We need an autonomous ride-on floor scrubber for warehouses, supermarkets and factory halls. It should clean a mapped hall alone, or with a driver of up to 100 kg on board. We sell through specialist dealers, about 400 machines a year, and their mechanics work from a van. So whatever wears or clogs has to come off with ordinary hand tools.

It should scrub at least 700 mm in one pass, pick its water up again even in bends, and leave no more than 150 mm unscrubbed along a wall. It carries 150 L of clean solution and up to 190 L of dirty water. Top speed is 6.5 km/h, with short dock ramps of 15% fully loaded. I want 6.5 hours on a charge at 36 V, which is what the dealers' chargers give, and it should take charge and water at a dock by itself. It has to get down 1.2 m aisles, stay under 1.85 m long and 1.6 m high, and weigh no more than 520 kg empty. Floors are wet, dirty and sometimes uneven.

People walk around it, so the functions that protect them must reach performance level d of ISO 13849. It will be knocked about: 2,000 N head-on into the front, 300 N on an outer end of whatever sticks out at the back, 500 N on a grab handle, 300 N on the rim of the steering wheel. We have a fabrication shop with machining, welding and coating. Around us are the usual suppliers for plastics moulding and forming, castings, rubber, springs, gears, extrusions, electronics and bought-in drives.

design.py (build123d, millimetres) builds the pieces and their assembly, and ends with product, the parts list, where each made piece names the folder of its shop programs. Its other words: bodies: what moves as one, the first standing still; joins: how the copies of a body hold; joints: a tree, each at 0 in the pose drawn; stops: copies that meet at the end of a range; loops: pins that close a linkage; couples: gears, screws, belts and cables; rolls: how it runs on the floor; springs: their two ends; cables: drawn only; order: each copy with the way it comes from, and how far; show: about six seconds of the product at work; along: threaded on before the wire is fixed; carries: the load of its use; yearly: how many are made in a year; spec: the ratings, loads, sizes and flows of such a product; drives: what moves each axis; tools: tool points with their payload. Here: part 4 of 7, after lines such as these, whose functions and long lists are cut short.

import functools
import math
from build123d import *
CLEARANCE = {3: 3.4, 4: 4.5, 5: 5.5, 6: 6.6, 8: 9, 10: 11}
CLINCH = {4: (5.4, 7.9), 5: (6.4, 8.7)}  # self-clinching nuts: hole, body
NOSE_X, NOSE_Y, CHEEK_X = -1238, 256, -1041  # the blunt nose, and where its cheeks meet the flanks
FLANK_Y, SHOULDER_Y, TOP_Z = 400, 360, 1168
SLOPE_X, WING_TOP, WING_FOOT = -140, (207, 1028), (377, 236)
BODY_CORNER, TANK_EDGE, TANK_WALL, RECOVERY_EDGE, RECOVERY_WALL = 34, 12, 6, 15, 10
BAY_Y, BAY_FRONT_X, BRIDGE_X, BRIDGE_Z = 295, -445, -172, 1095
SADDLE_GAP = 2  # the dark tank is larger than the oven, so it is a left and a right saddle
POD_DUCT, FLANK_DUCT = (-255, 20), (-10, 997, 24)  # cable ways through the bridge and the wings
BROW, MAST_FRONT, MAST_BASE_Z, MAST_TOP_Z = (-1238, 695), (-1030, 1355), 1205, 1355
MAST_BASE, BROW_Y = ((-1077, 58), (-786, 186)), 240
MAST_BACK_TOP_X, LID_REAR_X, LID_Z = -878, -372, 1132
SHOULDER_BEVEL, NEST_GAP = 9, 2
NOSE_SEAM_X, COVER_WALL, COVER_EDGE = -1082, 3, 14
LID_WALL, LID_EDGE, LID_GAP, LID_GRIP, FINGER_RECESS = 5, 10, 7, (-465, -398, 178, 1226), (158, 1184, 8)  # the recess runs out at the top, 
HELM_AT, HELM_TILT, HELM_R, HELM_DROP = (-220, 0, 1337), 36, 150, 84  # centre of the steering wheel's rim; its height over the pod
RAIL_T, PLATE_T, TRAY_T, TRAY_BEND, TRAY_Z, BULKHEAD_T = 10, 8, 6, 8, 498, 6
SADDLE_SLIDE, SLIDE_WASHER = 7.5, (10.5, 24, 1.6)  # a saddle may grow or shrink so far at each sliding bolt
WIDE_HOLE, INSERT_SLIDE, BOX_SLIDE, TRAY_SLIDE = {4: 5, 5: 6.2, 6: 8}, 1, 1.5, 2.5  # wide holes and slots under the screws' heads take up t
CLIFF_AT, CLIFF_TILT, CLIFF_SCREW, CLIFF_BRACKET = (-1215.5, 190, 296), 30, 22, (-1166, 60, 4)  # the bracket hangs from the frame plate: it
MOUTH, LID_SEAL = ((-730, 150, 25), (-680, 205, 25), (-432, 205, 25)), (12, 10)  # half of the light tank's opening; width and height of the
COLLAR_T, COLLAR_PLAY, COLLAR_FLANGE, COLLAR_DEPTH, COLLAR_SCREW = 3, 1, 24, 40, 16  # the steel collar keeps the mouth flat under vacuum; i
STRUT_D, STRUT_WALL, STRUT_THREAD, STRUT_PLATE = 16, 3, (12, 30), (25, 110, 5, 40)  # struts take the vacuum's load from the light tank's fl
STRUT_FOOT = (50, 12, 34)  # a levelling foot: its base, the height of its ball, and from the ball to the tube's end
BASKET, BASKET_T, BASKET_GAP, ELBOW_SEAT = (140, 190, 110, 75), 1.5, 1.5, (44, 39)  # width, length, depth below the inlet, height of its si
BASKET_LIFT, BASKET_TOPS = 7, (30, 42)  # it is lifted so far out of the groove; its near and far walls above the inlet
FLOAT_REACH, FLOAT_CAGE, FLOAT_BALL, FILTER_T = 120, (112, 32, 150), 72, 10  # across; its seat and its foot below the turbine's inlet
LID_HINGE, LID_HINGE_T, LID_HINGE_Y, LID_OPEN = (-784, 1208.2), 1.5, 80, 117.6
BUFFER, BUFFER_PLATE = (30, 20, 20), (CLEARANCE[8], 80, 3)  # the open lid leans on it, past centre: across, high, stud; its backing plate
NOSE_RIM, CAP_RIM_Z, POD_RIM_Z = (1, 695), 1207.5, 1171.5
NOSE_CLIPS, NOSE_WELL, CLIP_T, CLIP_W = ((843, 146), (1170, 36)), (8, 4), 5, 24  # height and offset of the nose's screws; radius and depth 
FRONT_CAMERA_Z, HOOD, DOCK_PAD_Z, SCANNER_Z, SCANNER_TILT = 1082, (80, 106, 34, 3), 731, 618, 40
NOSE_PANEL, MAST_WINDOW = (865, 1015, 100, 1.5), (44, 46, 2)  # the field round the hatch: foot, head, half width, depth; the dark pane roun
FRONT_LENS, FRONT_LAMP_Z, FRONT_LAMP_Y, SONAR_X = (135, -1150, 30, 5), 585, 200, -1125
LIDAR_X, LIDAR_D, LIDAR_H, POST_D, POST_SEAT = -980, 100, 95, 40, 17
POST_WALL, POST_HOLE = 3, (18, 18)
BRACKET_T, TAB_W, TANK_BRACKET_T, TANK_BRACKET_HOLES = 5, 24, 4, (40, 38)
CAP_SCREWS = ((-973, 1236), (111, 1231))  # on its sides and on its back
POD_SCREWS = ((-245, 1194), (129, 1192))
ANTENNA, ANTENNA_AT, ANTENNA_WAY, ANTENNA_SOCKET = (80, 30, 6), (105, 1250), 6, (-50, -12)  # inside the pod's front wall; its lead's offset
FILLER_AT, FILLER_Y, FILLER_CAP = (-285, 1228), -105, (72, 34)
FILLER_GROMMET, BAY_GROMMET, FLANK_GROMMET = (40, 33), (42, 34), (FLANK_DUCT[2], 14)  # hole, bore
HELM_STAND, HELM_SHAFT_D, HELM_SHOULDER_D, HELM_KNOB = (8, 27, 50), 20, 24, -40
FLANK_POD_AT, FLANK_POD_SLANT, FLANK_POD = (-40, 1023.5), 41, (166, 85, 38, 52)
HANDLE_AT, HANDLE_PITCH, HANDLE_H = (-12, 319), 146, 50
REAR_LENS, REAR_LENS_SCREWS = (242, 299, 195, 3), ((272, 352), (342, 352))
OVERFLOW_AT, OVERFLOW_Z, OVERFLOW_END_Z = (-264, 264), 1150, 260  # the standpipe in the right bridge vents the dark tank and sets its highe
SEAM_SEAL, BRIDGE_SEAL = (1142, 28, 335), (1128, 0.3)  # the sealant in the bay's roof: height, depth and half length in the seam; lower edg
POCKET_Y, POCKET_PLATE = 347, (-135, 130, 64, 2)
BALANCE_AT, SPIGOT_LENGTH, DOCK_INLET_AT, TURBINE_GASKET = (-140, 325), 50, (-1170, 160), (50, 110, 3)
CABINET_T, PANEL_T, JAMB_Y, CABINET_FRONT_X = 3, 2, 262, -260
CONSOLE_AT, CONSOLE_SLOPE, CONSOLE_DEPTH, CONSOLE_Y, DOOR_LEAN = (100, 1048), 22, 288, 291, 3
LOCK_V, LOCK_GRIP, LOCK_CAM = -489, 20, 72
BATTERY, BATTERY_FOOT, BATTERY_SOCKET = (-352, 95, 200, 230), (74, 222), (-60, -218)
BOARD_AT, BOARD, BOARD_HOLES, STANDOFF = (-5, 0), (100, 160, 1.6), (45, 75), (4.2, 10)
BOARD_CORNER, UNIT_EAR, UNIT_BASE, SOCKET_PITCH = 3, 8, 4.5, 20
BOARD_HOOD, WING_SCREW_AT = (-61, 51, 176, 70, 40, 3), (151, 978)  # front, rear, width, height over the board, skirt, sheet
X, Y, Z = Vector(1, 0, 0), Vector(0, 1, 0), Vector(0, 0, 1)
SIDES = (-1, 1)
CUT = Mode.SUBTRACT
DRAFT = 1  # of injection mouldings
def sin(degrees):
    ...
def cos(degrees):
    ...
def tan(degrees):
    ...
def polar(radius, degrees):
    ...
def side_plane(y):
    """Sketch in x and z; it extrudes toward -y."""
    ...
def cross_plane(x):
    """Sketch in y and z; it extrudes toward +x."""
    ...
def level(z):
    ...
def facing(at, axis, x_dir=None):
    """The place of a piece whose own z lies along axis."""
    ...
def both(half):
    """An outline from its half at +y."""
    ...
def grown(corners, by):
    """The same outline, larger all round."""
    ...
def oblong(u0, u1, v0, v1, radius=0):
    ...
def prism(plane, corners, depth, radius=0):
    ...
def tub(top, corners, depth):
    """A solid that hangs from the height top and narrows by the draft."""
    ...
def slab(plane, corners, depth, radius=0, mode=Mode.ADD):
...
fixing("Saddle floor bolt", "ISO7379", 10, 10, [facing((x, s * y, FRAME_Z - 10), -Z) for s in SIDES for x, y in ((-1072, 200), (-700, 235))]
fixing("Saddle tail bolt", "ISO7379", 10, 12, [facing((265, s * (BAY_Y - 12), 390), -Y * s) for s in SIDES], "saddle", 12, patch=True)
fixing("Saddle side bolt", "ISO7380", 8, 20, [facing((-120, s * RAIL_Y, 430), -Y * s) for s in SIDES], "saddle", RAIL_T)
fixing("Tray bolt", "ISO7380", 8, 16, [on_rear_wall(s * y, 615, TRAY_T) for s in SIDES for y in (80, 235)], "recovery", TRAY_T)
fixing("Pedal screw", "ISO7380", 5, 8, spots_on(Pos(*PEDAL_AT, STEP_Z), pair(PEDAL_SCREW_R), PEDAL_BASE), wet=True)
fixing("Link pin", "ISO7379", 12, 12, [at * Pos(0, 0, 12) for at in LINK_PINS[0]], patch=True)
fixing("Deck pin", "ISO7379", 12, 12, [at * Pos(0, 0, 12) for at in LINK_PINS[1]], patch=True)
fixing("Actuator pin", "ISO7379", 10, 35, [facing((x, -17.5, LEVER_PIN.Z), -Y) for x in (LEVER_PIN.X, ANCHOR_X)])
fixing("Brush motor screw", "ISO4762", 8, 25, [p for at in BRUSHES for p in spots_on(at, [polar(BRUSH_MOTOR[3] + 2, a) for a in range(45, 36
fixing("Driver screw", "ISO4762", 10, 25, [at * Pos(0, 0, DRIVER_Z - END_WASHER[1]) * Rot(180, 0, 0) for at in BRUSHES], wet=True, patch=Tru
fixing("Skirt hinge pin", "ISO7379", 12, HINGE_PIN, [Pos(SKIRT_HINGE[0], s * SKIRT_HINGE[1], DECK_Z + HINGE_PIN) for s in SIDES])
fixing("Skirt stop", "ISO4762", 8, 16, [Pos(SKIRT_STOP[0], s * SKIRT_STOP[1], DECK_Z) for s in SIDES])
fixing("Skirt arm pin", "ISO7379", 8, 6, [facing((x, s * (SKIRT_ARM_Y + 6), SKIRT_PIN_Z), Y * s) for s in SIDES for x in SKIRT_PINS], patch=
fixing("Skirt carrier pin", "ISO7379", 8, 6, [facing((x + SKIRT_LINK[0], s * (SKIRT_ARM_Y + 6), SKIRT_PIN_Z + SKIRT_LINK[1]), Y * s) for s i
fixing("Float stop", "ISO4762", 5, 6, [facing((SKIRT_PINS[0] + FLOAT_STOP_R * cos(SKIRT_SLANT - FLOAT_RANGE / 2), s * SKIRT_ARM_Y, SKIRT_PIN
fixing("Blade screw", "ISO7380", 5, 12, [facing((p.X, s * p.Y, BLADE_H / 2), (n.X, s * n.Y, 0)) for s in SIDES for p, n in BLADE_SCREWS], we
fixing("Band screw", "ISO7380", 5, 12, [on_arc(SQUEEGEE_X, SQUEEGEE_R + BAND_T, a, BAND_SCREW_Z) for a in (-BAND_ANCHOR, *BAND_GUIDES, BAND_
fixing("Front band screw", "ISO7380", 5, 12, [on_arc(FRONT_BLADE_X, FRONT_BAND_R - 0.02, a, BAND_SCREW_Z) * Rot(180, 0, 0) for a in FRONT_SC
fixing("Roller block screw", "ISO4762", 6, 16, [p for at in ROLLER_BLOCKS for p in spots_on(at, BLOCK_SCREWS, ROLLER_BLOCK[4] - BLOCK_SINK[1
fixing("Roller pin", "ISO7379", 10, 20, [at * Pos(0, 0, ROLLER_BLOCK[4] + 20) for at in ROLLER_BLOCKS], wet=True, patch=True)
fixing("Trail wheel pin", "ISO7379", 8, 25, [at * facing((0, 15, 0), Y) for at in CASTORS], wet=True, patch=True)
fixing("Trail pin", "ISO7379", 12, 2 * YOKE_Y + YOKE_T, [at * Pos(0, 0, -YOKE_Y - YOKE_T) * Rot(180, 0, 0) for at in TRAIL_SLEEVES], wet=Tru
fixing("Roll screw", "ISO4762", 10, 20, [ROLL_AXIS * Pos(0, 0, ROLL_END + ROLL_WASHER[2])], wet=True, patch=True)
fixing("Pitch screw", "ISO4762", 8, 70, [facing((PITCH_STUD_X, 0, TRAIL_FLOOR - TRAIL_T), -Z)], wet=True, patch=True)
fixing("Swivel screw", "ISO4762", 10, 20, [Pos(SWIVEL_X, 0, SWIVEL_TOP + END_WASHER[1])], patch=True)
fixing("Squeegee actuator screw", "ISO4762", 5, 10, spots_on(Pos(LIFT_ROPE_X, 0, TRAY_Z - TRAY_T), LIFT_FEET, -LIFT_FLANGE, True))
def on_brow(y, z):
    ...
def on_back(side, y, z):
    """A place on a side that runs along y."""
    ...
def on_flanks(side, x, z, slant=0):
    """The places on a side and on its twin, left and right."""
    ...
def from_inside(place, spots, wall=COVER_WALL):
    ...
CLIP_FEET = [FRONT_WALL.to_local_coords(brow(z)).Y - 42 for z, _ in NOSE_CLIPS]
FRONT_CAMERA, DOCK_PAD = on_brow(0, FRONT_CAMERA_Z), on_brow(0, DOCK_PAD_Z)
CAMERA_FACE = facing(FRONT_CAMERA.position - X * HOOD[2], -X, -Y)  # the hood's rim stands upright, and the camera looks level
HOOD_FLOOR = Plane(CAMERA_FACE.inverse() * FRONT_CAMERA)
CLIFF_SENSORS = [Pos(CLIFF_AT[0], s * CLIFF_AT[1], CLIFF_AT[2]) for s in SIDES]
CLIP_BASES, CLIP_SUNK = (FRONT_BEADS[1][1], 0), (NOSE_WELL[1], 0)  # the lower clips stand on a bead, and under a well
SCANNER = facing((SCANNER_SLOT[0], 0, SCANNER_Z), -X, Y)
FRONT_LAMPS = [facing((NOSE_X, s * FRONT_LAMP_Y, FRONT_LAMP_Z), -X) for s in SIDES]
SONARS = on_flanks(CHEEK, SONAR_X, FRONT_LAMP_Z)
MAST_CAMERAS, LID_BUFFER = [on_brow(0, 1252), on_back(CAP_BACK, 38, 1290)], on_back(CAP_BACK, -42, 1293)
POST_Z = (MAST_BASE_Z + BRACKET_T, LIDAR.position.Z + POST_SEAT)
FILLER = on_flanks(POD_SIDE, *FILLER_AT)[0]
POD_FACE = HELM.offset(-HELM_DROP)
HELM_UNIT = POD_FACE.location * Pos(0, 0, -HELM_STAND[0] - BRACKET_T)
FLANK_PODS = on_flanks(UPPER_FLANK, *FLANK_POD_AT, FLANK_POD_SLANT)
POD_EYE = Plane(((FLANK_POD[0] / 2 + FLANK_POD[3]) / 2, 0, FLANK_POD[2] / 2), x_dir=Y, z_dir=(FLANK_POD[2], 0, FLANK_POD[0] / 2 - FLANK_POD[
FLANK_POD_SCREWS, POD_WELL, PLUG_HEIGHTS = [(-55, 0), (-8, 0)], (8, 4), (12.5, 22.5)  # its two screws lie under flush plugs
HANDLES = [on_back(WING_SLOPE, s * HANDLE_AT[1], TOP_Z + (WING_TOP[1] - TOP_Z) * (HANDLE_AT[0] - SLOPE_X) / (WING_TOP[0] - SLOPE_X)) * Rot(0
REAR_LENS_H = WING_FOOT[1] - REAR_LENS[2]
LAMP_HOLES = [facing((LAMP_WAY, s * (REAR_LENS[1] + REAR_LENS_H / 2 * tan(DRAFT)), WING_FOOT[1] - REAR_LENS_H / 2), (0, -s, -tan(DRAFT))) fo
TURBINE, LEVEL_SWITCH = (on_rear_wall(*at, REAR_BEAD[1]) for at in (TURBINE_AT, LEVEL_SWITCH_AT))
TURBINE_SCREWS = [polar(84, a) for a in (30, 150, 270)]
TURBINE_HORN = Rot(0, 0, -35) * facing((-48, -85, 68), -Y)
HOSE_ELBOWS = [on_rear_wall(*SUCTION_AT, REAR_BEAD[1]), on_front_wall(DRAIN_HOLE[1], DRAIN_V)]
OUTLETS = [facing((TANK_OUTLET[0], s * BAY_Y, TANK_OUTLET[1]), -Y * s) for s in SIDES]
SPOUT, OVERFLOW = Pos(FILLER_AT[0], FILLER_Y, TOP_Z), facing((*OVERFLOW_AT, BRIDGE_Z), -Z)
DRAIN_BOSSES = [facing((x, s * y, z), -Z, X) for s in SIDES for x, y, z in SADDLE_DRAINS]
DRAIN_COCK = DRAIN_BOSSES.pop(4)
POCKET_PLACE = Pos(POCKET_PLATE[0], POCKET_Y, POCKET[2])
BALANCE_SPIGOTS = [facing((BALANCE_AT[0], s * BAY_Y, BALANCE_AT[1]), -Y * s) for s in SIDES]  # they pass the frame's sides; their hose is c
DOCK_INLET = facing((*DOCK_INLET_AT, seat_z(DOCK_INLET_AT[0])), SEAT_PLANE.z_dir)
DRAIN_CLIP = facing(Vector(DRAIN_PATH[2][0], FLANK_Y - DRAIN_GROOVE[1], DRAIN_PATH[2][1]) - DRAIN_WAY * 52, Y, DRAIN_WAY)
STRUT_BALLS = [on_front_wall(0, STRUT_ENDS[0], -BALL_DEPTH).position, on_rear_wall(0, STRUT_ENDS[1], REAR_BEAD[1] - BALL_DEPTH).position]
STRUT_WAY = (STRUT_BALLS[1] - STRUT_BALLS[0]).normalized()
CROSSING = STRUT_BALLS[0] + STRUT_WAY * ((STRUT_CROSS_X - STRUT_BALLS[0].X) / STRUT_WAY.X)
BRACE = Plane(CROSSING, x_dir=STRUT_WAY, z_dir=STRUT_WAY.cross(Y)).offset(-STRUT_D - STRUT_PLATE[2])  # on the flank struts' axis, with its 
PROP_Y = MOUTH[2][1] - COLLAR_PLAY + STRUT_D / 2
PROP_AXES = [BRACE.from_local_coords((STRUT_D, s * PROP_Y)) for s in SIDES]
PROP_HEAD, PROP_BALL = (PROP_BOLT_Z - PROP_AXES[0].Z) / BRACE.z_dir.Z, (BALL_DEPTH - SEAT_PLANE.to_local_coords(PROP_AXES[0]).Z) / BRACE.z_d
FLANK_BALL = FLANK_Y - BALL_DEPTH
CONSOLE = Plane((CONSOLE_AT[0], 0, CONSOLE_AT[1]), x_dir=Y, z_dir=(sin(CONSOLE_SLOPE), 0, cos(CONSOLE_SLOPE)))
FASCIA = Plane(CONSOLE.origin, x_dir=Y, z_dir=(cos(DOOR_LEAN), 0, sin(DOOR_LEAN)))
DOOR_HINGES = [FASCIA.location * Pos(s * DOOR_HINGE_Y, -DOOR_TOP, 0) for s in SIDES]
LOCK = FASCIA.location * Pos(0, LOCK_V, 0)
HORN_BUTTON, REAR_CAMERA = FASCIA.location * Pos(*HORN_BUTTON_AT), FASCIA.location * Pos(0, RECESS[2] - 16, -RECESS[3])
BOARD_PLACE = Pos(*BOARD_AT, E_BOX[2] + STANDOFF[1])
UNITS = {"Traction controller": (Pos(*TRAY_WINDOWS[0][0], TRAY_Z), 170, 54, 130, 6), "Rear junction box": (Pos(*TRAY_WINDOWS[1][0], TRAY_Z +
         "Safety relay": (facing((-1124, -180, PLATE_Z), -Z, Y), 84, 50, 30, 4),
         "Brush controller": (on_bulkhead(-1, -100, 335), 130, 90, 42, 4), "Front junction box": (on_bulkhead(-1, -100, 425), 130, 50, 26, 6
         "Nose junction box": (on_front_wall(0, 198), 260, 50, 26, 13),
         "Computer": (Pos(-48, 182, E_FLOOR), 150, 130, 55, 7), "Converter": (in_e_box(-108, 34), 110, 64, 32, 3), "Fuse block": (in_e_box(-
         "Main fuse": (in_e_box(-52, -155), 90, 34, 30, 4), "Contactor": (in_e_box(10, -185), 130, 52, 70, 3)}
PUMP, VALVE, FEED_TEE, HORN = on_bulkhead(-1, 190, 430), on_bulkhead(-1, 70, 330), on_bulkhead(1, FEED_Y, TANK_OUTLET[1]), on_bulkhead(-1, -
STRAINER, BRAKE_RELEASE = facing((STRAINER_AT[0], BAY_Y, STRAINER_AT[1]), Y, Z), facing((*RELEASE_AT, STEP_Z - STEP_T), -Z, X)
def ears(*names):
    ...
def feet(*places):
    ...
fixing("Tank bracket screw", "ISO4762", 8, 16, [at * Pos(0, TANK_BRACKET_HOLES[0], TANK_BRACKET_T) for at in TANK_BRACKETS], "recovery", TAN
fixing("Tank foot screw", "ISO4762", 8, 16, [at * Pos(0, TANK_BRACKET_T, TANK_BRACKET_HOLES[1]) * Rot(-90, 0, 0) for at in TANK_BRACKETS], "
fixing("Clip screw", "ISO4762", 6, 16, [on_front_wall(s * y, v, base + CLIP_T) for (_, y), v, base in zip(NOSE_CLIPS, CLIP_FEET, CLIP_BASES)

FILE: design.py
fixing("Nose box screw", "ISO4762", 5, 16, ears("Nose junction box"), "recovery", UNIT_BASE)
fixing("Nose screw", "ISO7380", 5, 10, [on_brow(s * y, z) * Pos(0, 0, -sunk) for (z, y), sunk in zip(NOSE_CLIPS, CLIP_SUNK) for s in SIDES], cover="nose")
fixing("Front camera screw", "ISO4762", 4, 12, from_inside(FRONT_CAMERA, pair(24)), cover="nose")
fixing("Dock pad screw", "ISO4762", 4, 8, from_inside(DOCK_PAD, pair(26)), cover="nose")
fixing("Scanner screw", "ISO4762", 4, 10, from_inside(SCANNER, pair(40)), cover="nose")
fixing("Cliff sensor screw", "ISO7380", 4, 8, [p for at in CLIFF_SENSORS for p in spots_on(at, [(0, s * CLIFF_SCREW) for s in SIDES], -4, True)], wet=True, patch=True)
fixing("Pocket screw", "ISO7380", 4, 10, spots_on(POCKET_PLACE, pair(POCKET_PLATE[1] / 2 - 15), POCKET_PLATE[3]), "saddle", POCKET_PLATE[3], wet=True)
fixing("Wing screw", "ISO7380", 6, 10, [facing((WING_SCREW_AT[0], s * BAY_Y, WING_SCREW_AT[1]), -Y * s) for s in SIDES], "saddle", wet=True)
fixing("Lid hinge screw", "ISO7380", 4, 10, [Pos(LID_HINGE[0] - 42, s * 60, MAST_BASE_Z + LID_HINGE_T) for s in SIDES], "recovery", LID_HINGE_T)
fixing("Lid screw", "ISO7380", 4, 10, [facing((MAST_BASE[1][0] + 4 - LID_HINGE_T, s * 60, 1172), -X) for s in SIDES], "lid", LID_HINGE_T)
fixing("Mast screw", "ISO4762", 6, 16, [Pos(x, s * y, MAST_BASE_Z + BRACKET_T) for x, y in ((-1004, 34), (-880, 85)) for s in SIDES], "recovery", BRACKET_T)
fixing("Cap screw", "ISO7380", 5, 10, [*on_flanks(CAP_SIDE, *CAP_SCREWS[0]), *[on_back(CAP_BACK, s * CAP_SCREWS[1][0], CAP_SCREWS[1][1]) for s in SIDES]], cover="cap")
fixing("Lidar screw", "ISO4762", 6, 25, [facing((LIDAR_X + POST_D / 2 + 25, 0, MAST_TOP_Z + 9.5), X)])
fixing("Pod bracket screw", "ISO4762", 6, 16, [Pos(x, s * y, TOP_Z + BRACKET_T) for x, y in ((-240, 85), (-292, 152)) for s in SIDES], "saddle", BRACKET_T)
fixing("Pod screw", "ISO7380", 5, 10, [*on_flanks(POD_SIDE, *POD_SCREWS[0]), *[on_back(POD_BACK, s * POD_SCREWS[1][0], POD_SCREWS[1][1]) for s in SIDES]], cover="pod")
fixing("Helm unit screw", "ISO4762", 4, 12, spots_on(HELM_UNIT, [(0, s * 37) for s in SIDES], BRACKET_T))
fixing("Helm screw", "ISO4762", 6, 20, [POD_FACE.location * Pos(0, 0, 28)], patch=True)

fixing("Flank pod screw", "ISO4762", 4, 12, [p for at in FLANK_PODS for p in spots_on(at, FLANK_POD_SCREWS, POD_WELL[1])], "saddle", POD_WELL[1])
fixing("Handle screw", "ISO4762", 6, 30, [p for at in HANDLES for p in spots_on(at, pair(HANDLE_PITCH / 2), 18)], "saddle", 18)
fixing("Rear lens screw", "ISO4762", 5, 50, [facing((x, s * y, REAR_LENS[2]), -Z) for s in SIDES for x, y in REAR_LENS_SCREWS], "saddle", REAR_LENS_H)
fixing("Turbine screw", "ISO4762", 6, 16, spots_on(TURBINE, TURBINE_SCREWS, 5), "recovery", 5)
fixing("Drain clip screw", "ISO7380", 4, 10, [DRAIN_CLIP * Pos(0, 0, 3)], "recovery", 3)
COLLAR_SCREWS = [(MOUTH[0][0] - COLLAR_SCREW, 110), *[(x, MOUTH[2][1] + COLLAR_SCREW) for x in (-605, -535, -465)], (MOUTH[2][0] + COLLAR_SCREW, 100)]
fixing("Collar screw", "ISO7380", 6, 25, [Pos(x, s * y, LID_Z + COLLAR_T) for s in SIDES for x, y in COLLAR_SCREWS], wet=True)
port("recovery", CLEARANCE[6], *[Pos(x, s * y, LID_Z) for s in SIDES for x, y in COLLAR_SCREWS])
fixing("Prop bolt", "ISO4762", 6, 30, [facing(at + BRACE.z_dir * PROP_HEAD - Y * s * (STRUT_D / 2 + COLLAR_T), -Y * s) for s, at in zip(SIDES, PROP_AXES)], wet=True)
fixing("Plate bolt", "ISO4762", 6, 30, spots_on(BRACE.location, [(0, s * STRUT_PLATE[3]) for s in SIDES], STRUT_D / 2 + STRUT_PLATE[2]), wet=True)
fixing("Crossing bolt", "ISO4762", 6, 30, [BRACE.location * Pos(0, 0, 1.5 * STRUT_D + STRUT_PLATE[2])], wet=True)
fixing("Strut bolt", "ISO4762", 6, 40, [facing(at + STRUT_WAY * STRUT_D / 2, STRUT_WAY) for at in PROP_AXES], wet=True)
fixing("Cabinet screw", "ISO4762", 6, 10, [Pos(x, s * 274, TRAY_Z + CABINET_T) for s in SIDES for x in (-130, 85)])
fixing("Wing bolt", "ISO7380", 8, 16, [facing((-115, s * (BAY_Y - CABINET_T), 1010), -Y * s) for s in SIDES], "saddle", CABINET_T)
fixing("Console screw", "ISO7380", 5, 10, spots_on(CONSOLE.location, [(s * 275, u) for s in SIDES for u in (40, 262)]))
fixing("Door hinge screw", "ISO7380", 5, 10, [p for at in DOOR_HINGES for p in spots_on(at, [(s * 18, 16) for s in SIDES], 3.8)])
fixing("Door screw", "ISO7380", 5, 10, [p for at in DOOR_HINGES for p in spots_on(at, [(s * 18, -16) for s in SIDES], 3.8)])
fixing("Cam screw", "ISO7380", 5, 8, from_inside(LOCK, [(0, 0)], LOCK_GRIP + 2), patch=True)
fixing("Rear camera screw", "ISO4762", 4, 8, from_inside(REAR_CAMERA, pair(32), PANEL_T))
fixing("Battery foot screw", "ISO4762", 6, 10, [Pos(BATTERY_FOOT[0], s * BATTERY_FOOT[1], TRAY_Z + 4) for s in SIDES])
fixing("Board screw", "ISO4762", 3, 8, spots_on(BOARD_PLACE, corners(*BOARD_HOLES), BOARD[2] + BOARD_HOOD[3] + BOARD_HOOD[5]))
fixing("Bay screw", "ISO4762", 4, 10, ears("Computer", "Converter", "Fuse block", "Main fuse", "Contactor"))
fixing("Tray unit screw", "ISO4762", 5, 10, [*ears("Traction controller"), *spots_on(UNITS["Rear junction box"][0], pair(UNITS["Rear junction box"][1] / 2 + UNIT_EAR), 0, True)])
fixing("Relay screw", "ISO4762", 5, 12, ears("Safety relay"), wet=True)
fixing("Release screw", "ISO7380", 5, 8, feet(BRAKE_RELEASE), wet=True, patch=True)
fixing("Strainer screw", "ISO4762", 5, 12, feet(STRAINER), wet=True)
fixing("Bulkhead rear screw", "ISO4762", 5, 10, feet(FEED_TEE))
fixing("Bulkhead front screw", "ISO4762", 5, 10, [*ears("Brush controller", "Front junction box"), *feet(PUMP, VALVE, HORN)])

port("nose", 16, FRONT_CAMERA, SCANNER)
port("hood", 16, FRONT_CAMERA * Pos(0, 0, HOOD[3]))
port("hood", CLEARANCE[4], *spots_on(FRONT_CAMERA, pair(24), HOOD[3]))
port("nose", 36, DOCK_PAD)
port("nose", 20, *FRONT_LAMPS, *SONARS)
port("left lens", 20, LAMP_HOLES[0])
port("right lens", 20, LAMP_HOLES[1])
port("flank pod", 20, POD_EYE.location)
port("cap", 20, *MAST_CAMERAS)
port("cap", CLEARANCE[8], LID_BUFFER)
port("cap", POST_D + 2, Pos(LIDAR_X, 0, MAST_TOP_Z))
port("pod", 50, POD_FACE.location)
port("pod", 48.5, FILLER)
port("recovery", 50, TURBINE)
port("recovery", ELBOW_SEAT[0], *HOSE_ELBOWS)
port("recovery", 20, LEVEL_SWITCH)
port("saddle", 20, *OUTLETS, DOCK_INLET, OVERFLOW, *DRAIN_BOSSES, DRAIN_COCK)
port("saddle", 40, *BALANCE_SPIGOTS)
port("saddle", FILLER_GROMMET[0], SPOUT)


def saddle(side):
    with BuildPart() as tank:
        add(solution_body(side, 0))
        add(solution_body(side, TANK_WALL), mode=CUT)
        drill_ports("left saddle" if side < 0 else "right saddle", TANK_WALL)
    return tank.part


def make_left_saddle():
    return saddle(-1)


def make_right_saddle():
    return saddle(1)


def make_roof_seal():
    """Butyl fills the joint of the two bridges, its gutters and the duct round the leads of steering unit and antenna, and the seam to the light tank, along which water runs out beyond the bay."""
    (low, sunk), (height, deep, half), e, (x, d) = BRIDGE_SEAL, SEAM_SEAL, TANK_EDGE, POD_DUCT
    faces = [(REAR_WALL.origin + X * NEST_GAP, -REAR_WALL.z_dir), ((0, 0, TOP_Z), Z), ((BRIDGE_X, 0, 0), X), ((0, 0, BRIDGE_Z), -Z)]
    seam, gap = Plane(on_rear_wall(0, height)), NEST_GAP * REAR_WALL.z_dir.X
    with BuildPart() as seal:
        add(swollen(convex([*faces, *paired(((0, 3 * e, 0), Y))], e), e - sunk))
        add([swollen(convex([*faces, ((0, s * SADDLE_GAP / 2, 0), -Y * s), ((0, s * 6 * e, 0), Y * s)], e), e) for s in SIDES], mode=CUT)
        split(bisect_by=level(low), keep=Keep.TOP)
        slab(seam, oblong(-half, half, -deep / 2, deep / 2), gap)
        slab(seam, oblong(-SADDLE_GAP / 4, SADDLE_GAP / 4, -deep / 4, deep / 4), 2 * gap)
        rod((x, 0, low), Z, d, TOP_Z - low - 1)
        rod((x, 0, low), Z, 5, TOP_Z - low, mode=CUT)
        rod((x, ANTENNA_WAY, low), Z, 4, TOP_Z - low, mode=CUT)
    return seal.part


def make_recovery_tank():
    with BuildPart() as tank:
        add(recovery_body(0))
        add(recovery_body(RECOVERY_WALL), mode=CUT)
        slab(level(LID_Z - RECOVERY_WALL - 2), both(MOUTH), RECOVERY_WALL + 4, mode=CUT)
        drill_ports("recovery", RECOVERY_WALL)
    return tank.part


def make_lid():
    with BuildPart() as lid:
        add(lid_body(0))
        add(lid_body(LID_WALL), mode=CUT)
    return lid.part


def make_lid_seal():
    """It grips the collar's edge, and the lid presses it onto the tank."""
    wide, high = LID_SEAL
    with BuildPart() as seal:
        slab(level(LID_Z), grown(both(MOUTH), COLLAR_FLANGE + wide), high)
        slab(level(LID_Z), grown(both(MOUTH), COLLAR_FLANGE), high, mode=CUT)
    return seal.part


def make_collar_flange():
    with BuildPart() as ring:
        slab(level(LID_Z), grown(both(MOUTH), COLLAR_FLANGE), COLLAR_T)
        slab(level(LID_Z), grown(both(MOUTH), -COLLAR_PLAY - COLLAR_T - 3), COLLAR_T, mode=CUT)
        clear("Collar screw")
    return ring.part


def collar_half(side):
    """It hangs in the mouth, welded under the flange."""
    with BuildPart() as half:
        slab(level(LID_Z - COLLAR_DEPTH), grown(both(MOUTH), -COLLAR_PLAY), COLLAR_DEPTH)
        slab(level(LID_Z - COLLAR_DEPTH), grown(both(MOUTH), -COLLAR_PLAY - COLLAR_T), COLLAR_DEPTH, mode=CUT)
        split(bisect_by=Plane(Y * side / 2, z_dir=Y * side), keep=Keep.TOP)
        clear("Prop bolt")
    return half.part


def make_left_collar():
    return collar_half(-1)


def make_right_collar():
    return collar_half(1)


# Each strut runs along z from the ball of its foot: its far end, whether that has a foot too, and its cross holes (place, way)
LONG_STRUT = (STRUT_BALLS[1] - STRUT_BALLS[0]).length
STRUTS = {"Tank prop": (PROP_HEAD - PROP_BALL + 12, False, [(-PROP_BALL, X), (PROP_HEAD - PROP_BALL, Y)]),
          "Flank strut": (FLANK_BALL - 12, False, [(FLANK_BALL - PROP_Y, X), (FLANK_BALL - STRUT_PLATE[3], Y)]),
          "Long strut": (LONG_STRUT - STRUT_FOOT[2], True, [((CROSSING - STRUT_BALLS[0]).length, Y)])}


@functools.cache
def make_strut(name):
    (end, two_feet, bolts), start, (size, deep) = STRUTS[name], STRUT_FOOT[2], STRUT_THREAD
    with BuildPart() as strut:
        turned(oblong(STRUT_D / 2 - STRUT_WALL, STRUT_D / 2, start, end))
        for z, way in [(start, Z), (end, -Z)][:1 + two_feet]:
            rod((0, 0, z), way, size, deep, mode=CUT)
        for z, way in bolts:
            rod(Z * z - way * STRUT_D, way, CLEARANCE[6], 2 * STRUT_D, mode=CUT)
    return strut.part


def make_strut_plate():
    wide, long, t, bolt = STRUT_PLATE
    with BuildPart() as plate:
        block(-wide / 2, wide / 2, -long / 2, long / 2, 0, t, 4)
        holes(level(t), [(0, y) for y in (-bolt, 0, bolt)], CLEARANCE[6], t)
    return plate.part


@functools.cache
def make_foot_base():
    """About its ball."""
    d, ball, _ = STRUT_FOOT
    with BuildPart() as base:
        turned([(0, -ball), (d / 2, -ball), (d / 2, 4 - ball), (11, 2), (0, 2)])
        Sphere(7, mode=CUT)
    return base.part


@functools.cache
def make_foot_stud():
    """It is screwed out until the base bears on the tank."""
    with BuildPart() as stud:
        Sphere(6.98)
        rod((0, 0, 0), Z, 8, 12)
        slab(level(12), [polar(7.5, a) for a in range(0, 360, 60)], 6)
        rod((0, 0, 18), Z, STRUT_THREAD[0], 40)
    return stud.part


def make_debris_basket():
    """It hangs by a keyhole in the groove of the inlet; the jet strikes its tall far wall, and litter stays behind its slots."""
    (wide, long, deep, high), t, (stub, groove) = BASKET, BASKET_T, ELBOW_SEAT
    half, near, far, base = wide / 2 - 2 * t, 2 * t, long - 2 * t, level(-deep)
    with BuildPart() as basket:
        slab(base, oblong(-half, half, near, far), t)
        flange(base, t, (t - half, near), (half - t, near), 90, deep + BASKET_TOPS[0] - 2 * t)
        flange(base, t, (half - t, far), (t - half, far), 90, deep + BASKET_TOPS[1] - 2 * t)
        flange(base, t, (half, near + t), (half, far - t), 90, high)
        flange(base, t, (-half, far - t), (-half, near + t), 90, high)
        for y in range(15, long - 10, 10):
            block(10 - half, half - 10, y - 1.5, y + 1.5, -deep, t - deep, 1.5, mode=CUT)
            slab(cross_plane(-wide / 2), oblong(y - 1.5, y + 1.5, 14 - deep, high - deep - 8, 1.5), wide, mode=CUT)
        slab(side_plane(t), oblong(-groove / 2, groove / 2, -groove / 2 - BASKET_LIFT, groove / 2, groove / 2), t, mode=CUT)
        holes(side_plane(0), [(0, -BASKET_LIFT)], stub + 2, t)
    return basket.part


def make_lid_hinge_leaf(moving):
    """The fixed leaf lies under the mast's cap, the moving one on the lid's front."""
    (x, z), t, half = LID_HINGE, LID_HINGE_T, LID_HINGE_Y
    face = MAST_BASE[1][0] + 4
    with BuildPart() as leaf:
        if moving:
            block(face - t, face, -half, half, 1160, z - 3.4)
            block(face - t, face, 0.2 - half / 2, half / 2 - 0.2, z - 4, z - 1)
            rod((x, 0.2 - half / 2, z), Y, 6, half - 0.4)
            rod((x, -half, z), Y, 3.1, 2 * half, mode=CUT)
            slots("Lid screw", CLEARANCE[4], INSERT_SLIDE, Y)
        else:
            block(x - 49, x - 3.4, -half, half, MAST_BASE_Z, MAST_BASE_Z + t)
            for s in SIDES:
                block(x - 4, x - 1, *sorted((s * half / 2, s * half)), MAST_BASE_Z, MAST_BASE_Z + t)
                rod((x, s * half, z), -Y * s, 6, half / 2)
            rod((x, -half, z), Y, 3, 2 * half)
            slots("Lid hinge screw", CLEARANCE[4], INSERT_SLIDE, Y)
    return leaf.part


def cover(name, body, frame, low, high=(1000, 1000, 1000)):
    """A formed cover, drawn in its own frame and trimmed to a box."""
    with BuildPart() as shell:
        add(frame.to_local_coords(body(0)))
        add(frame.to_local_coords(body(COVER_WALL)), mode=CUT)
        block(low[0], high[0], low[1], high[1], low[2], high[2], mode=Mode.INTERSECT)
        drill_ports(name, COVER_WALL, frame.location)
    return shell.part


def make_nose():
    return cover("nose", nose_body, FRONT_WALL, (-500, NOSE_RIM[0], NOSE_RIM[0]), (500, NOSE_RIM[1], 500))


def make_mast_cap():
    return cover("cap", cap_body, level(CAP_RIM_Z), (-1500, -500, 0))


def make_pod():
    return cover("pod", pod_body, level(POD_RIM_Z), (-1500, -500, 0))


@functools.cache
def make_tank_bracket():
    """The slot in its foot takes up what the moulded tank is longer or shorter."""
    r, (high, out) = CLEARANCE[8] / 2, TANK_BRACKET_HOLES
    with BuildPart() as bracket:
        slab(cross_plane(-25), bent([(0, 58), (0, 0), (high + 12, 0)], TANK_BRACKET_T), 50)
        holes(level(TANK_BRACKET_T), [(0, high)], CLEARANCE[8], TANK_BRACKET_T)
        slab(side_plane(TANK_BRACKET_T), oblong(-r, r, out - r - SADDLE_SLIDE, out + r + SADDLE_SLIDE, r), TANK_BRACKET_T, mode=CUT)
    return bracket.part


def nose_clip(k):
    """A Z from the light tank's front to the inside of the nose; its foot's screw is its origin."""
    screw = FRONT_WALL.offset(CLIP_BASES[k]).location.inverse() * on_brow(0, NOSE_CLIPS[k][0]) * Pos(0, 0, -CLIP_SUNK[k] - COVER_WALL - CLIP_T)
    knee, tip = ((screw * Pos(0, v, 0)).position - Y * CLIP_FEET[k] for v in (-17, 12))
    with BuildPart() as clip:
        slab(cross_plane(-CLIP_W / 2), bent([(-12, 0), (knee.Y, 0), (knee.Y, knee.Z), (tip.Y, tip.Z)], CLIP_T), CLIP_W)
        holes(level(CLIP_T), [(0, 0)], CLEARANCE[6], CLIP_T)
        holes(Plane(Pos(0, -CLIP_FEET[k], 0) * screw).offset(CLIP_T), [(0, 0)], 5, CLIP_T)
    return clip.part


@functools.cache
def make_lower_nose_clip():
    return nose_clip(0)


@functools.cache
def make_upper_nose_clip():
    return nose_clip(1)


def hood_body(inset):
    """Under its rim at z = 0; its floor lies on the nose's slope."""
    wide, tall, high, _ = HOOD
    return tub(0, grown(oblong(-wide / 2, wide / 2, -tall / 2, tall / 2, 8), -inset), 2 * high).split(HOOD_FLOOR.offset(inset), Keep.TOP)


def hood_moulding():
    return hood_body(0) - hood_body(HOOD[3])


def make_camera_hood():
    with BuildPart() as hood:
        add(hood_moulding())
        drill_ports("hood", HOOD[3], CAMERA_FACE)
    return hood.part


def make_depth_camera():
    """In the hood's frame."""
    back = HOOD_FLOOR.offset(HOOD[3])
    with BuildPart() as camera:
        block(-35, 35, -48, 48, -2 * HOOD[2], -3, 5)
        split(bisect_by=back, keep=Keep.TOP)
        holes(level(-3), [(-14, 24), (14, 24), (0, -20)], 20, 1.5)
        holes(back.offset(10), pair(24), 4, 10)
    return camera.part


def make_mast_window():
    wide, tall, t = MAST_WINDOW
    with BuildPart() as window:
        block(-wide / 2, wide / 2, -tall / 2, tall / 2, 0, t, 4)
        holes(level(t), [(0, 0)], 20, t)
    return window.part


@functools.cache
def make_box_sensor(wide, tall, high, pitch, eyes=()):
    """A sensor that two screws hold from behind; its socket is in the middle of its back."""
    with BuildPart() as sensor:
        block(-wide / 2, wide / 2, -tall / 2, tall / 2, 0, high, 5)
        for spot in eyes:
            rod((*spot, high), -Z, min(wide, tall) / 3.5, 1.5, mode=CUT)
        holes(Plane.XY.offset(10), pair(pitch), 4, 10)
    return sensor.part


def make_scanner():
    """Its window looks down at the floor ahead, out of the nose's slot."""
    window = Plane((0, 0, 34), x_dir=X, z_dir=(0, sin(SCANNER_TILT), cos(SCANNER_TILT)))
    with BuildPart() as scanner:
        slab(side_plane(18), [(-55, 0), (55, 0), (50, 44, 12), (-50, 44, 12)], 36)
        split(bisect_by=window, keep=Keep.BOTTOM)
        slab(window.offset(-1), oblong(-34, 34, -10, 16, 4), 1, mode=CUT)
        holes(Plane.XY.offset(10), pair(40), 4, 10)
    return scanner.part


def make_dock_pad():
    """Two charging contacts with the water coupling between them."""
    with BuildPart() as pad:
        block(-38, 38, -30, 30, 0, 7, 5)
        for s in SIDES:
            block(s * 24 - 5, s * 24 + 5, -16, 8, 7, 9, 2)
        turned([(6, 7), (11, 7), (10, 12), (6, 12)], Plane((0, -4, 0)))
        holes(Plane.XY.offset(6), pair(26), 4, 6)
    return pad.part


@functools.cache
def make_round_unit(bezel, proud, deep):
    """A lamp, camera or sensor for a hole of 20."""
    with BuildPart() as unit:
        turned([(0, -deep), (9, -deep), (10, 1 - deep), (10, 0), (bezel / 2, 0), (bezel / 2 - 0.5, proud), (bezel / 2 - 4, proud), (bezel / 2 - 5, proud - 0.8), (0, proud - 0.8)])
    return unit.part


@functools.cache
def make_front_lamp():
    """It is stuck into the nose from behind."""
    with BuildPart() as lamp:
        turned([(0, -0.3), (9.5, -0.3), (10, -0.8), (10, -COVER_WALL), (13, -COVER_WALL), (13, -16, 2), (0, -16)])
    return lamp.part


@functools.cache
def make_front_lens():
    """It wraps round the nose's corner, on foam tape, and spreads the light of the lamp behind it."""
    near, far_x, tall, t = FRONT_LENS
    far = on_side(CHEEK, far_x, 0)
    with BuildPart() as lens:
        slab(level(-tall / 2), bent([(NOSE_X, near), (NOSE_X, NOSE_Y), (far.X, far.Y)], t, BODY_CORNER), tall)
    return lens.part


def rear_lens_body(side, inset):
    front, inner, _, t = REAR_LENS
    plan = [(front, side * inner, 2 * t), (WING_FOOT[0], side * inner, TANK_EDGE), (WING_FOOT[0], side * FLANK_Y, BODY_CORNER), (front, side * FLANK_Y, 2 * t)]
    return tub(WING_FOOT[1], grown(plan, -inset), REAR_LENS_H - inset)


def rear_lens_moulding(side):
    """A tray under the wing's foot, with two screw bosses."""
    (_, _, floor, t), r, lean = REAR_LENS, WIDE_HOLE[5] / 2, REAR_LENS_H * tan(DRAFT / 2)
    with BuildPart() as lens:
        add(rear_lens_body(side, 0))
        add(rear_lens_body(side, t), mode=CUT)
        for x, y in REAR_LENS_SCREWS:
            turned([(0, t), (r + t, t), (r + t - lean, REAR_LENS_H), (0, REAR_LENS_H)], Plane((x, side * y, floor)))
            turned([(0, 0), (r, 0), (r + lean, REAR_LENS_H), (0, REAR_LENS_H)], Plane((x, side * y, floor)), mode=CUT)
    return lens.part


def rear_lens(side):
    with BuildPart() as lens:
        add(rear_lens_moulding(side))
        drill_ports("left lens" if side < 0 else "right lens", REAR_LENS[3])
    return lens.part


def make_left_rear_lens():
    return rear_lens(-1)


def make_right_rear_lens():
    return rear_lens(1)


def tabbed_plate(z, front, rear, sides, backs, lead):
    """Feature: a plate whose four tabs lie against the inside of a cover. sides and backs: the cover's face and the screw there, at +y."""
    edges = [tab_edge(shifted(face, -COVER_WALL), z, BRACKET_T, screw.position - way_of(screw) * COVER_WALL - Plane(screw).y_dir * ((screw.position.Z - z) / Plane(screw).y_dir.Z), TAB_W) for face, screw in (sides, backs)]
    half = [front]
    for a, b, _ in edges:
        back = Z.cross(Vector(*b) - Vector(*a)).normalized() * lead
        half += [tuple(Vector(*b) + back)[:2], b, a, tuple(Vector(*a) + back)[:2]]
    slab(level(z), both([*half, *rear]), BRACKET_T)
    for (a, b, angle), (_, screw) in zip(edges, (sides, backs)):
        reach = (screw.position.Z - z) / abs(Plane(screw).y_dir.Z) - 2 * BRACKET_T * tan(angle / 2) + 10
        flange(level(z), BRACKET_T, a, b, angle, reach)
        flange(level(z), BRACKET_T, (b[0], -b[1]), (a[0], -a[1]), angle, reach)


def upright(place):
    """The same place with its y up its face."""
    return facing(place.position, way_of(place), Z.cross(way_of(place)))

def make_mast_bracket():
    side, back = (upright(FIXINGS["Cap screw"]["places"][k]) for k in (1, 3))
    with BuildPart() as bracket:
        tabbed_plate(MAST_BASE_Z, (-1036, 44, 8), [(-834, 90), (-834, 0)], (CAP_SIDE, side), (CAP_BACK, back), 8)
        holes(level(MAST_BASE_Z + BRACKET_T), [(LIDAR_X, 0)], 20, BRACKET_T)
        screw_holes("Mast screw", WIDE_HOLE[6])
        tapped("Cap screw")
    return bracket.part


def make_buffer_plate():
    with BuildPart() as plate:
        turned(oblong(BUFFER_PLATE[0] / 2, BUFFER_PLATE[1] / 2, 0, BUFFER_PLATE[2]))
    return plate.part


@functools.cache
def make_buffer(d, high, stud, size):
    with BuildPart() as buffer:
        turned([(0, -stud), (size / 2, -stud), (size / 2, 0), (d / 2, 0), (d / 2, high, 2), (0, high)])
    return buffer.part


def make_lidar_post():
    with BuildPart() as post:
        turned(oblong(POST_D / 2 - POST_WALL, POST_D / 2, *POST_Z))
        rod((0, 0, POST_Z[0] + POST_HOLE[1]), -X, POST_HOLE[0], POST_D, mode=CUT)
    return post.part


def make_lidar_case():
    """Foot and lid of the lidar, on its core."""
    r = LIDAR_D / 2
    with BuildPart() as case:
        turned([(POST_D / 2 + 0.1, 0), (r - 1, 0), (r, 1), (r, 20), (r - 6, 20), (r - 6, LIDAR_H - 14), (r, LIDAR_H - 14), (r, LIDAR_H - 0.5, 3), (0, LIDAR_H - 0.5), (0, POST_SEAT), (POST_D / 2 + 0.1, POST_SEAT)])
        rod((0, 0, 9), X, 6, r, mode=CUT)
        rod((POST_D / 2 + 23, 0, 9), X, 11, r, mode=CUT)
    return case.part


def make_lidar_window():
    with BuildPart() as window:
        turned(oblong(LIDAR_D / 2 - 6, LIDAR_D / 2 - 1, 20, LIDAR_H - 14))
    return window.part


def make_pod_bracket():
    side, back = (upright(FIXINGS["Pod screw"]["places"][k]) for k in (1, 3))
    with BuildPart() as bracket:
        tabbed_plate(TOP_Z, (-322, 166, 8), [(-226, 100), (-226, 0)], (POD_SIDE, side), (POD_BACK, back), 5)
        holes(level(TOP_Z + BRACKET_T), [(POD_DUCT[0], 0)], POD_DUCT[1], BRACKET_T)
        holes(level(TOP_Z + BRACKET_T), [(FILLER_AT[0], FILLER_Y)], FILLER_GROMMET[0] + 8, BRACKET_T)
        screw_holes("Pod bracket screw", WIDE_HOLE[6])
        tapped("Pod screw")
    return bracket.part


def make_helm_stand():
    """A U on the wheel's axis; the steering unit slides into its slot from the front."""
    _, long, half = HELM_STAND
    top = HELM_UNIT.position.Z - TOP_Z - BRACKET_T
    with BuildPart() as stand:
        slab(cross_plane(-long), bent([(-half, -160), (-half, 0), (half, 0), (half, -160)], BRACKET_T), 2 * long + 70)
        slab(side_plane(60), [(-long, 10), (long, 10), (long, -30), (long + 28, (long + 28) * tan(HELM_TILT) - top / cos(HELM_TILT)), (long - 22, (long - 22) * tan(HELM_TILT) - top / cos(HELM_TILT)), (-long, -40)], 120, mode=Mode.INTERSECT)
        slot = HELM_SHOULDER_D / 2 + 2
        block(-long - 20, slot, -slot, slot, 0, BRACKET_T, slot, mode=CUT)
        holes(level(BRACKET_T), [(0, s * 37) for s in SIDES], CLEARANCE[4], BRACKET_T)
    return stand.part


def make_helm_unit():
    with BuildPart() as unit:
        block(-25, 25, -45, 45, -10, 0, 12)
        rod((0, 0, -10), -Z, 56, 42)
        rod((0, 0, 0), -Z, HELM_SHOULDER_D + 0.1, 30, mode=CUT)
        holes(Plane.XY, [(0, s * 37) for s in SIDES], 4, 10)
    return unit.part


def make_helm_shaft():
    """From the pod's face; so short that the pod can be lifted straight off over it."""
    r, shoulder = HELM_SHAFT_D / 2 - 0.01, HELM_SHOULDER_D / 2
    with BuildPart() as shaft:
        turned([(0, -40.9), (shoulder, -40.9), (shoulder, 0), (r, 0), (r, 16.5), (r - 0.5, 17), (3, 17), (3, 4), (0, 4)])
        keyway(HELM_SHAFT_D, 1.5, 15.5)
    return shaft.part


def make_steering_wheel():
    """From the pod's face; one spoke points forward."""
    with BuildPart() as wheel:
        turned([(0, 0), (23, 0), (23, 8), (33, 26), (33, 52, 3), (0, 52)])
        turned(oblong(HELM_R - 8, HELM_R + 8, HELM_DROP - 12, HELM_DROP + 12, 7))
        spoke = prism(side_plane(10), [(26, 32), (HELM_R - 2, HELM_DROP - 7), (HELM_R - 2, HELM_DROP + 5), (26, 48)], 20)
        add([spoke.rotate(Axis.Z, a) for a in (60, 180, 300)])
        turned([(0, 0), (7, 0), (7, 16), (19, 26, 6), (21, 46, 10), (0, 50)], Plane((*polar(HELM_R - 22, HELM_KNOB - 20), HELM_DROP - 6)))
        keyed_bore(HELM_SHAFT_D, 0, 22)
        rod((0, 0, 0), Z, CLEARANCE[6], 30, mode=CUT)
        rod((0, 0, 28), Z, 50, 30, mode=CUT)
    return wheel.part


def make_hub_cap():
    with BuildPart() as cap:
        turned([(22, 46), (24.5, 46), (25.04, 47), (25.04, 52), (28, 52), (27, 55), (0, 56), (0, 52), (22, 52)])
    return cap.part


def make_filler_neck():
    """It passes the pod's left side and turns down into the dark tank."""
    mouth, way = FILLER.position, way_of(FILLER)
    knee = mouth - way * ((mouth.Y - FILLER_Y) / way.Y)
    with BuildPart() as neck:
        with BuildLine() as path:
            FilletPolyline(mouth - way * 6, knee, (knee.X, knee.Y, TOP_Z - 10), radius=22)
        with BuildSketch(Plane(mouth - way * 6, z_dir=way)):
            Circle(17)
            Circle(14.5, mode=CUT)
        sweep(path=path.line)
        turned([(14.5, -6), (29, -6), (29, -COVER_WALL), (24, -COVER_WALL), (24, 24), (20, 24), (20, 2)], Plane(FILLER))
    return neck.part


def make_filler_cap():
    d, high = FILLER_CAP
    with BuildPart() as cap:
        turned([(24, 0), (d / 2, 0), (d / 2 - 1, high, 5), (0, high), (0, 18), (24, 18)])
        holes(level(high), [polar(d / 2 + 0.6, a) for a in range(0, 360, 15)], 5, high - 4)
    return cap.part


def flank_pod_sides():
    long, wide, high, crest = FLANK_POD
    return [across((-long / 2, 7), (crest, high)), across((crest, high), (long / 2, 0)), ((-long / 2, 0, 0), (-1, 0, 0.2)), *paired(((0, wide / 2, 0), (0, 1, 0.15))), ((0, 0, -30), -Z)]


def screw_wells(wall):
    """The two wells in a flank pod that its screws lie in, or with a wall their bosses."""
    floor, high = (0 if wall else POD_WELL[1]), FLANK_POD[2]
    return [Solid.make_cone(POD_WELL[0] / 2 + wall, POD_WELL[0] / 2 + wall + high * tan(DRAFT), high, Plane((x, y, floor))) for x, y in FLANK_POD_SCREWS]


def flank_pod_body():
    with BuildPart() as body:
        add(swollen(convex(flank_pod_sides(), COVER_WALL), COVER_WALL))
        split(bisect_by=Plane.XY, keep=Keep.TOP)
        add(screw_wells(0), mode=CUT)
    return body.part


def flank_pod_moulding():
    with BuildPart() as pod:
        add(flank_pod_body())
        add(convex(flank_pod_sides(), COVER_WALL).cut(*screw_wells(COVER_WALL)), mode=CUT)
        holes(level(POD_WELL[1]), FLANK_POD_SCREWS, WIDE_HOLE[4], POD_WELL[1])
    return pod.part


def make_antenna():
    """It sticks to the plastic pod, outside the steel bay that screens the computer."""
    long, wide, t = ANTENNA
    with BuildPart() as antenna:
        block(-long / 2, long / 2, -wide / 2, wide / 2, -t, 0, 3)
    return antenna.part


@functools.cache
def make_flank_pod():
    with BuildPart() as pod:
        add(flank_pod_moulding())
        drill_ports("flank pod", COVER_WALL)
    return pod.part


@functools.cache
def make_well_plug():
    """It shuts a screw well of a flank pod."""
    r = POD_WELL[0] / 2 + 0.35
    with BuildPart() as plug:
        turned([(0, -3.5), (r - 0.5, -3.5), (r, -3), (r, 0), (0, 0)])
    return plug.part


@functools.cache
def make_handle():
    half = HANDLE_PITCH / 2
    with BuildPart() as handle:
        slab(side_plane(11), [(-half - 13, 0), (-half - 9, HANDLE_H, 24), (half + 9, HANDLE_H, 24), (half + 13, 0), (half - 11, 0), (half - 11, HANDLE_H - 16, 12), (11 - half, HANDLE_H - 16, 12), (11 - half, 0)], 22)
        fillet([e for e in handle.edges() if abs(e.center().Y) > 10.9 and e.center().Z > 1], 5)
        long_holes(level(HANDLE_H), pair(half), CLEARANCE[6], INSERT_SLIDE, HANDLE_H)
        long_holes(level(HANDLE_H), pair(half), 11, INSERT_SLIDE, HANDLE_H - 18)
    return handle.part


def make_turbine():
    """Its inlet passes the tank's wall; its horn blows down into the exhaust hose."""
    with BuildPart() as turbine:
        turned([(21, -30), (25, -30), (25, TURBINE_GASKET[2] - 1), (58, TURBINE_GASKET[2] - 1), (58, 0), (72.5, 0), (72.5, 95, 8), (48, 98), (48, 160), (44, 178, 6), (0, 178), (0, 20), (21, 20)])
        for spot in TURBINE_SCREWS:
            rod((*spot, 0), Z, 26, 5)
        holes(level(5), TURBINE_SCREWS, WIDE_HOLE[6], 5)
        turned([(0, -85), (0, -40), (17.5, -40), (17.5, 0), (20, 0), (20, -85)], Plane(TURBINE_HORN))
        block(-14, 14, 44, 60, 120, 150, 3)  # socket of the lead
    return turbine.part


FLOAT_AXIS = Plane((0, 0, -FLOAT_REACH), z_dir=Y)


def make_float_cage():
    """It hangs on the turbine's inlet; its ball shuts the elbow if the level switch fails."""
    r, seat, foot = FLOAT_CAGE[0] / 2, *FLOAT_CAGE[1:]
    with BuildPart() as cage:
        rod((0, 0, -RECOVERY_WALL - 2), -Z, 58, FLOAT_REACH + 18)
        turned([(0, 30), (29, 30), (29, 5 - seat), (r, -8 - seat), (r, -foot), (0, -foot)], FLOAT_AXIS)
        rod((0, 0, -RECOVERY_WALL), -Z, 50, FLOAT_REACH + 14, mode=CUT)
        turned([(0, 25), (24, 25), (24, -seat), (r - 3, -12 - seat), (r - 3, 3 - foot), (0, 3 - foot)], FLOAT_AXIS, mode=CUT)
        slot = prism(side_plane(-seat - 18), oblong(-8, 8, -FLOAT_REACH - r - 2, r + 2 - FLOAT_REACH), foot - seat - 28)
        add([slot.rotate(Axis(FLOAT_AXIS.origin, Y), a) for a in range(0, 180, 30)], mode=CUT)
    return cage.part


def make_air_filter():
    """A foam sock over the cage keeps lint, spray and foam from the turbine."""
    r, top, foot = FLOAT_CAGE[0] / 2 - 0.3, -FLOAT_CAGE[1] - 8, -FLOAT_CAGE[2]
    with BuildPart() as sock:
        turned([(0, foot - FILTER_T), (r + FILTER_T, foot - FILTER_T, FILTER_T), (r + FILTER_T, top), (r, top), (r, foot), (0, foot)], FLOAT_AXIS)
    return sock.part


def make_float_ball():
    with BuildPart() as ball:
        with Locations((0, 3 - FLOAT_CAGE[2] + FLOAT_BALL / 2, -FLOAT_REACH)):
            Sphere(FLOAT_BALL / 2)
    return ball.part


@functools.cache
def make_hose_elbow():
    """For a hose of 38; it is spin-welded into the tank and points down."""
    (stub, groove), wall = (d / 2 for d in ELBOW_SEAT), -RECOVERY_WALL - BASKET_GAP
    lip = wall - BASKET_T - 0.3
    with BuildPart() as elbow:
        turned([(17, lip - 4), (stub - 1, lip - 4), (stub, lip - 3), (stub, lip), (groove, lip), (groove, wall), (stub, wall), (stub, 0), (30, 0), (30, 4), (19, 4), (19, 22), (17, 22)])
        revolve(elbow.faces().sort_by(Axis.Z)[-1], Axis((0, -22, 22), X), 90)
        turned(oblong(17, 19, 0, 30), Plane((0, -22, 44), z_dir=-Y))
    return elbow.part


@functools.cache
def make_tank_spigot():
    with BuildPart() as spigot:
        turned([(17, -10), (19, -10), (20, -8), (20, 0), (28, 0), (28, 4), (19, 4), (19, SPIGOT_LENGTH), (17, SPIGOT_LENGTH)])
    return spigot.part


@functools.cache
def make_tank_outlet():
    with BuildPart() as outlet:
        turned([(5, -12), (9, -12), (10, -11), (10, 0), (16, 0), (16, 4), (6.5, 4), (6.5, 30), (5, 30)])
    return outlet.part


def make_overflow_pipe():
    top = BRIDGE_Z - OVERFLOW_Z
    with BuildPart() as pipe:
        turned([(8, top), (9, top), (10, top + 1), (10, 0), (16, 0), (16, 4), (9.5, 4), (9.5, 30), (8, 30)])
    return pipe.part


@functools.cache
def make_drain_boss():
    """With its screw plug."""
    with BuildPart() as boss:
        turned([(0, -TANK_WALL), (10, -TANK_WALL), (10, 0), (16, 0), (16, 4), (0, 4)])
        slab(level(4), [polar(11, a) for a in range(0, 360, 60)], 6)
    return boss.part


def make_drain_cock():
    with BuildPart() as cock:
        turned([(7.5, -TANK_WALL), (10, -TANK_WALL), (10, 0), (16, 0), (16, 4), (13, 4), (13, 34), (9.5, 34), (9.5, 52), (7.5, 52), (7.5, 26), (0, 26), (0, 12), (7.5, 12)])
        rod((0, 0, 19), -Y, 12, 22)
        block(-34, 8, -28, -22, 13, 25, 2)
    return cock.part


def make_pocket_plate():
    _, long, wide, t = POCKET_PLATE
    with BuildPart() as plate:
        block(-long / 2, long / 2, -wide / 2, wide / 2, 0, t, 6)
        long_holes(level(t), pair(long / 2 - 15), CLEARANCE[4], INSERT_SLIDE, t)
    return plate.part


def make_drain_clip():
    with BuildPart() as clip:
        rod((-9, 0, 30), X, 52, 18)
        block(-9, 9, -7, 7, 0, 8)
        rod((-9, 0, 30), X, 46, 18, mode=CUT)
        block(-9, 9, -20.5, 20.5, 38, 60, mode=CUT)
        holes(level(10), [(0, 0)], CLEARANCE[4], 10)
        holes(level(10), [(0, 0)], 8.5, 7)
    return clip.part


def make_drain_cuff():
    """The drain hose's end with its screw cap."""
    with BuildPart() as cuff:
        turned([(0, -12), (23, -12), (23, 18), (25, 18), (25, 38, 4), (0, 38)], Plane((0, 0, 30), z_dir=X))
    return cuff.part


def panel_point(plane, v, depth):
    point = plane.from_local_coords((0, v, -depth))
    return point.X, point.Z


def cabinet_side(side):
    """Its flanges carry the console, make the door's jamb and stand on the tray."""
    t, web, leg = CABINET_T, side_plane(BAY_Y), BAY_Y - 2 * CABINET_T - JAMB_Y
    edge, foot = PANEL_T + 2 * t, TRAY_Z + 2 * t
    corner, low = -edge * tan((90 - CONSOLE_SLOPE - DOOR_LEAN) / 2), (foot - FASCIA.origin.Z + edge * sin(DOOR_LEAN)) / cos(DOOR_LEAN)
    head = panel_point(CONSOLE, CONSOLE_DEPTH - 12, edge)
    with BuildPart() as wall:
        slab(web, [(CABINET_FRONT_X, foot, 6), panel_point(FASCIA, low, edge), panel_point(FASCIA, corner, edge), head, (head[0], 1060, 10), (CABINET_FRONT_X, 940, 10)], t)
        flange(web, t, (-150, foot), (105, foot), 90, leg)
        flange(web, t, panel_point(FASCIA, low + 4, edge), panel_point(FASCIA, -85, edge), 90, leg)
        flange(web, t, panel_point(CONSOLE, 20, edge), head, 90, leg)
        holes(side_plane(BAY_Y - t), [FLANK_DUCT[:2]], FLANK_GROMMET[0], t)
        clear("Cabinet screw", "Wing bolt")
        screw_holes("Console screw", CLINCH[5][0])
        if side < 0:
            mirror(about=Plane.XZ, mode=Mode.REPLACE)
    return wall.part


def make_left_cabinet_side():
    return cabinet_side(-1)


def make_right_cabinet_side():
    return cabinet_side(1)
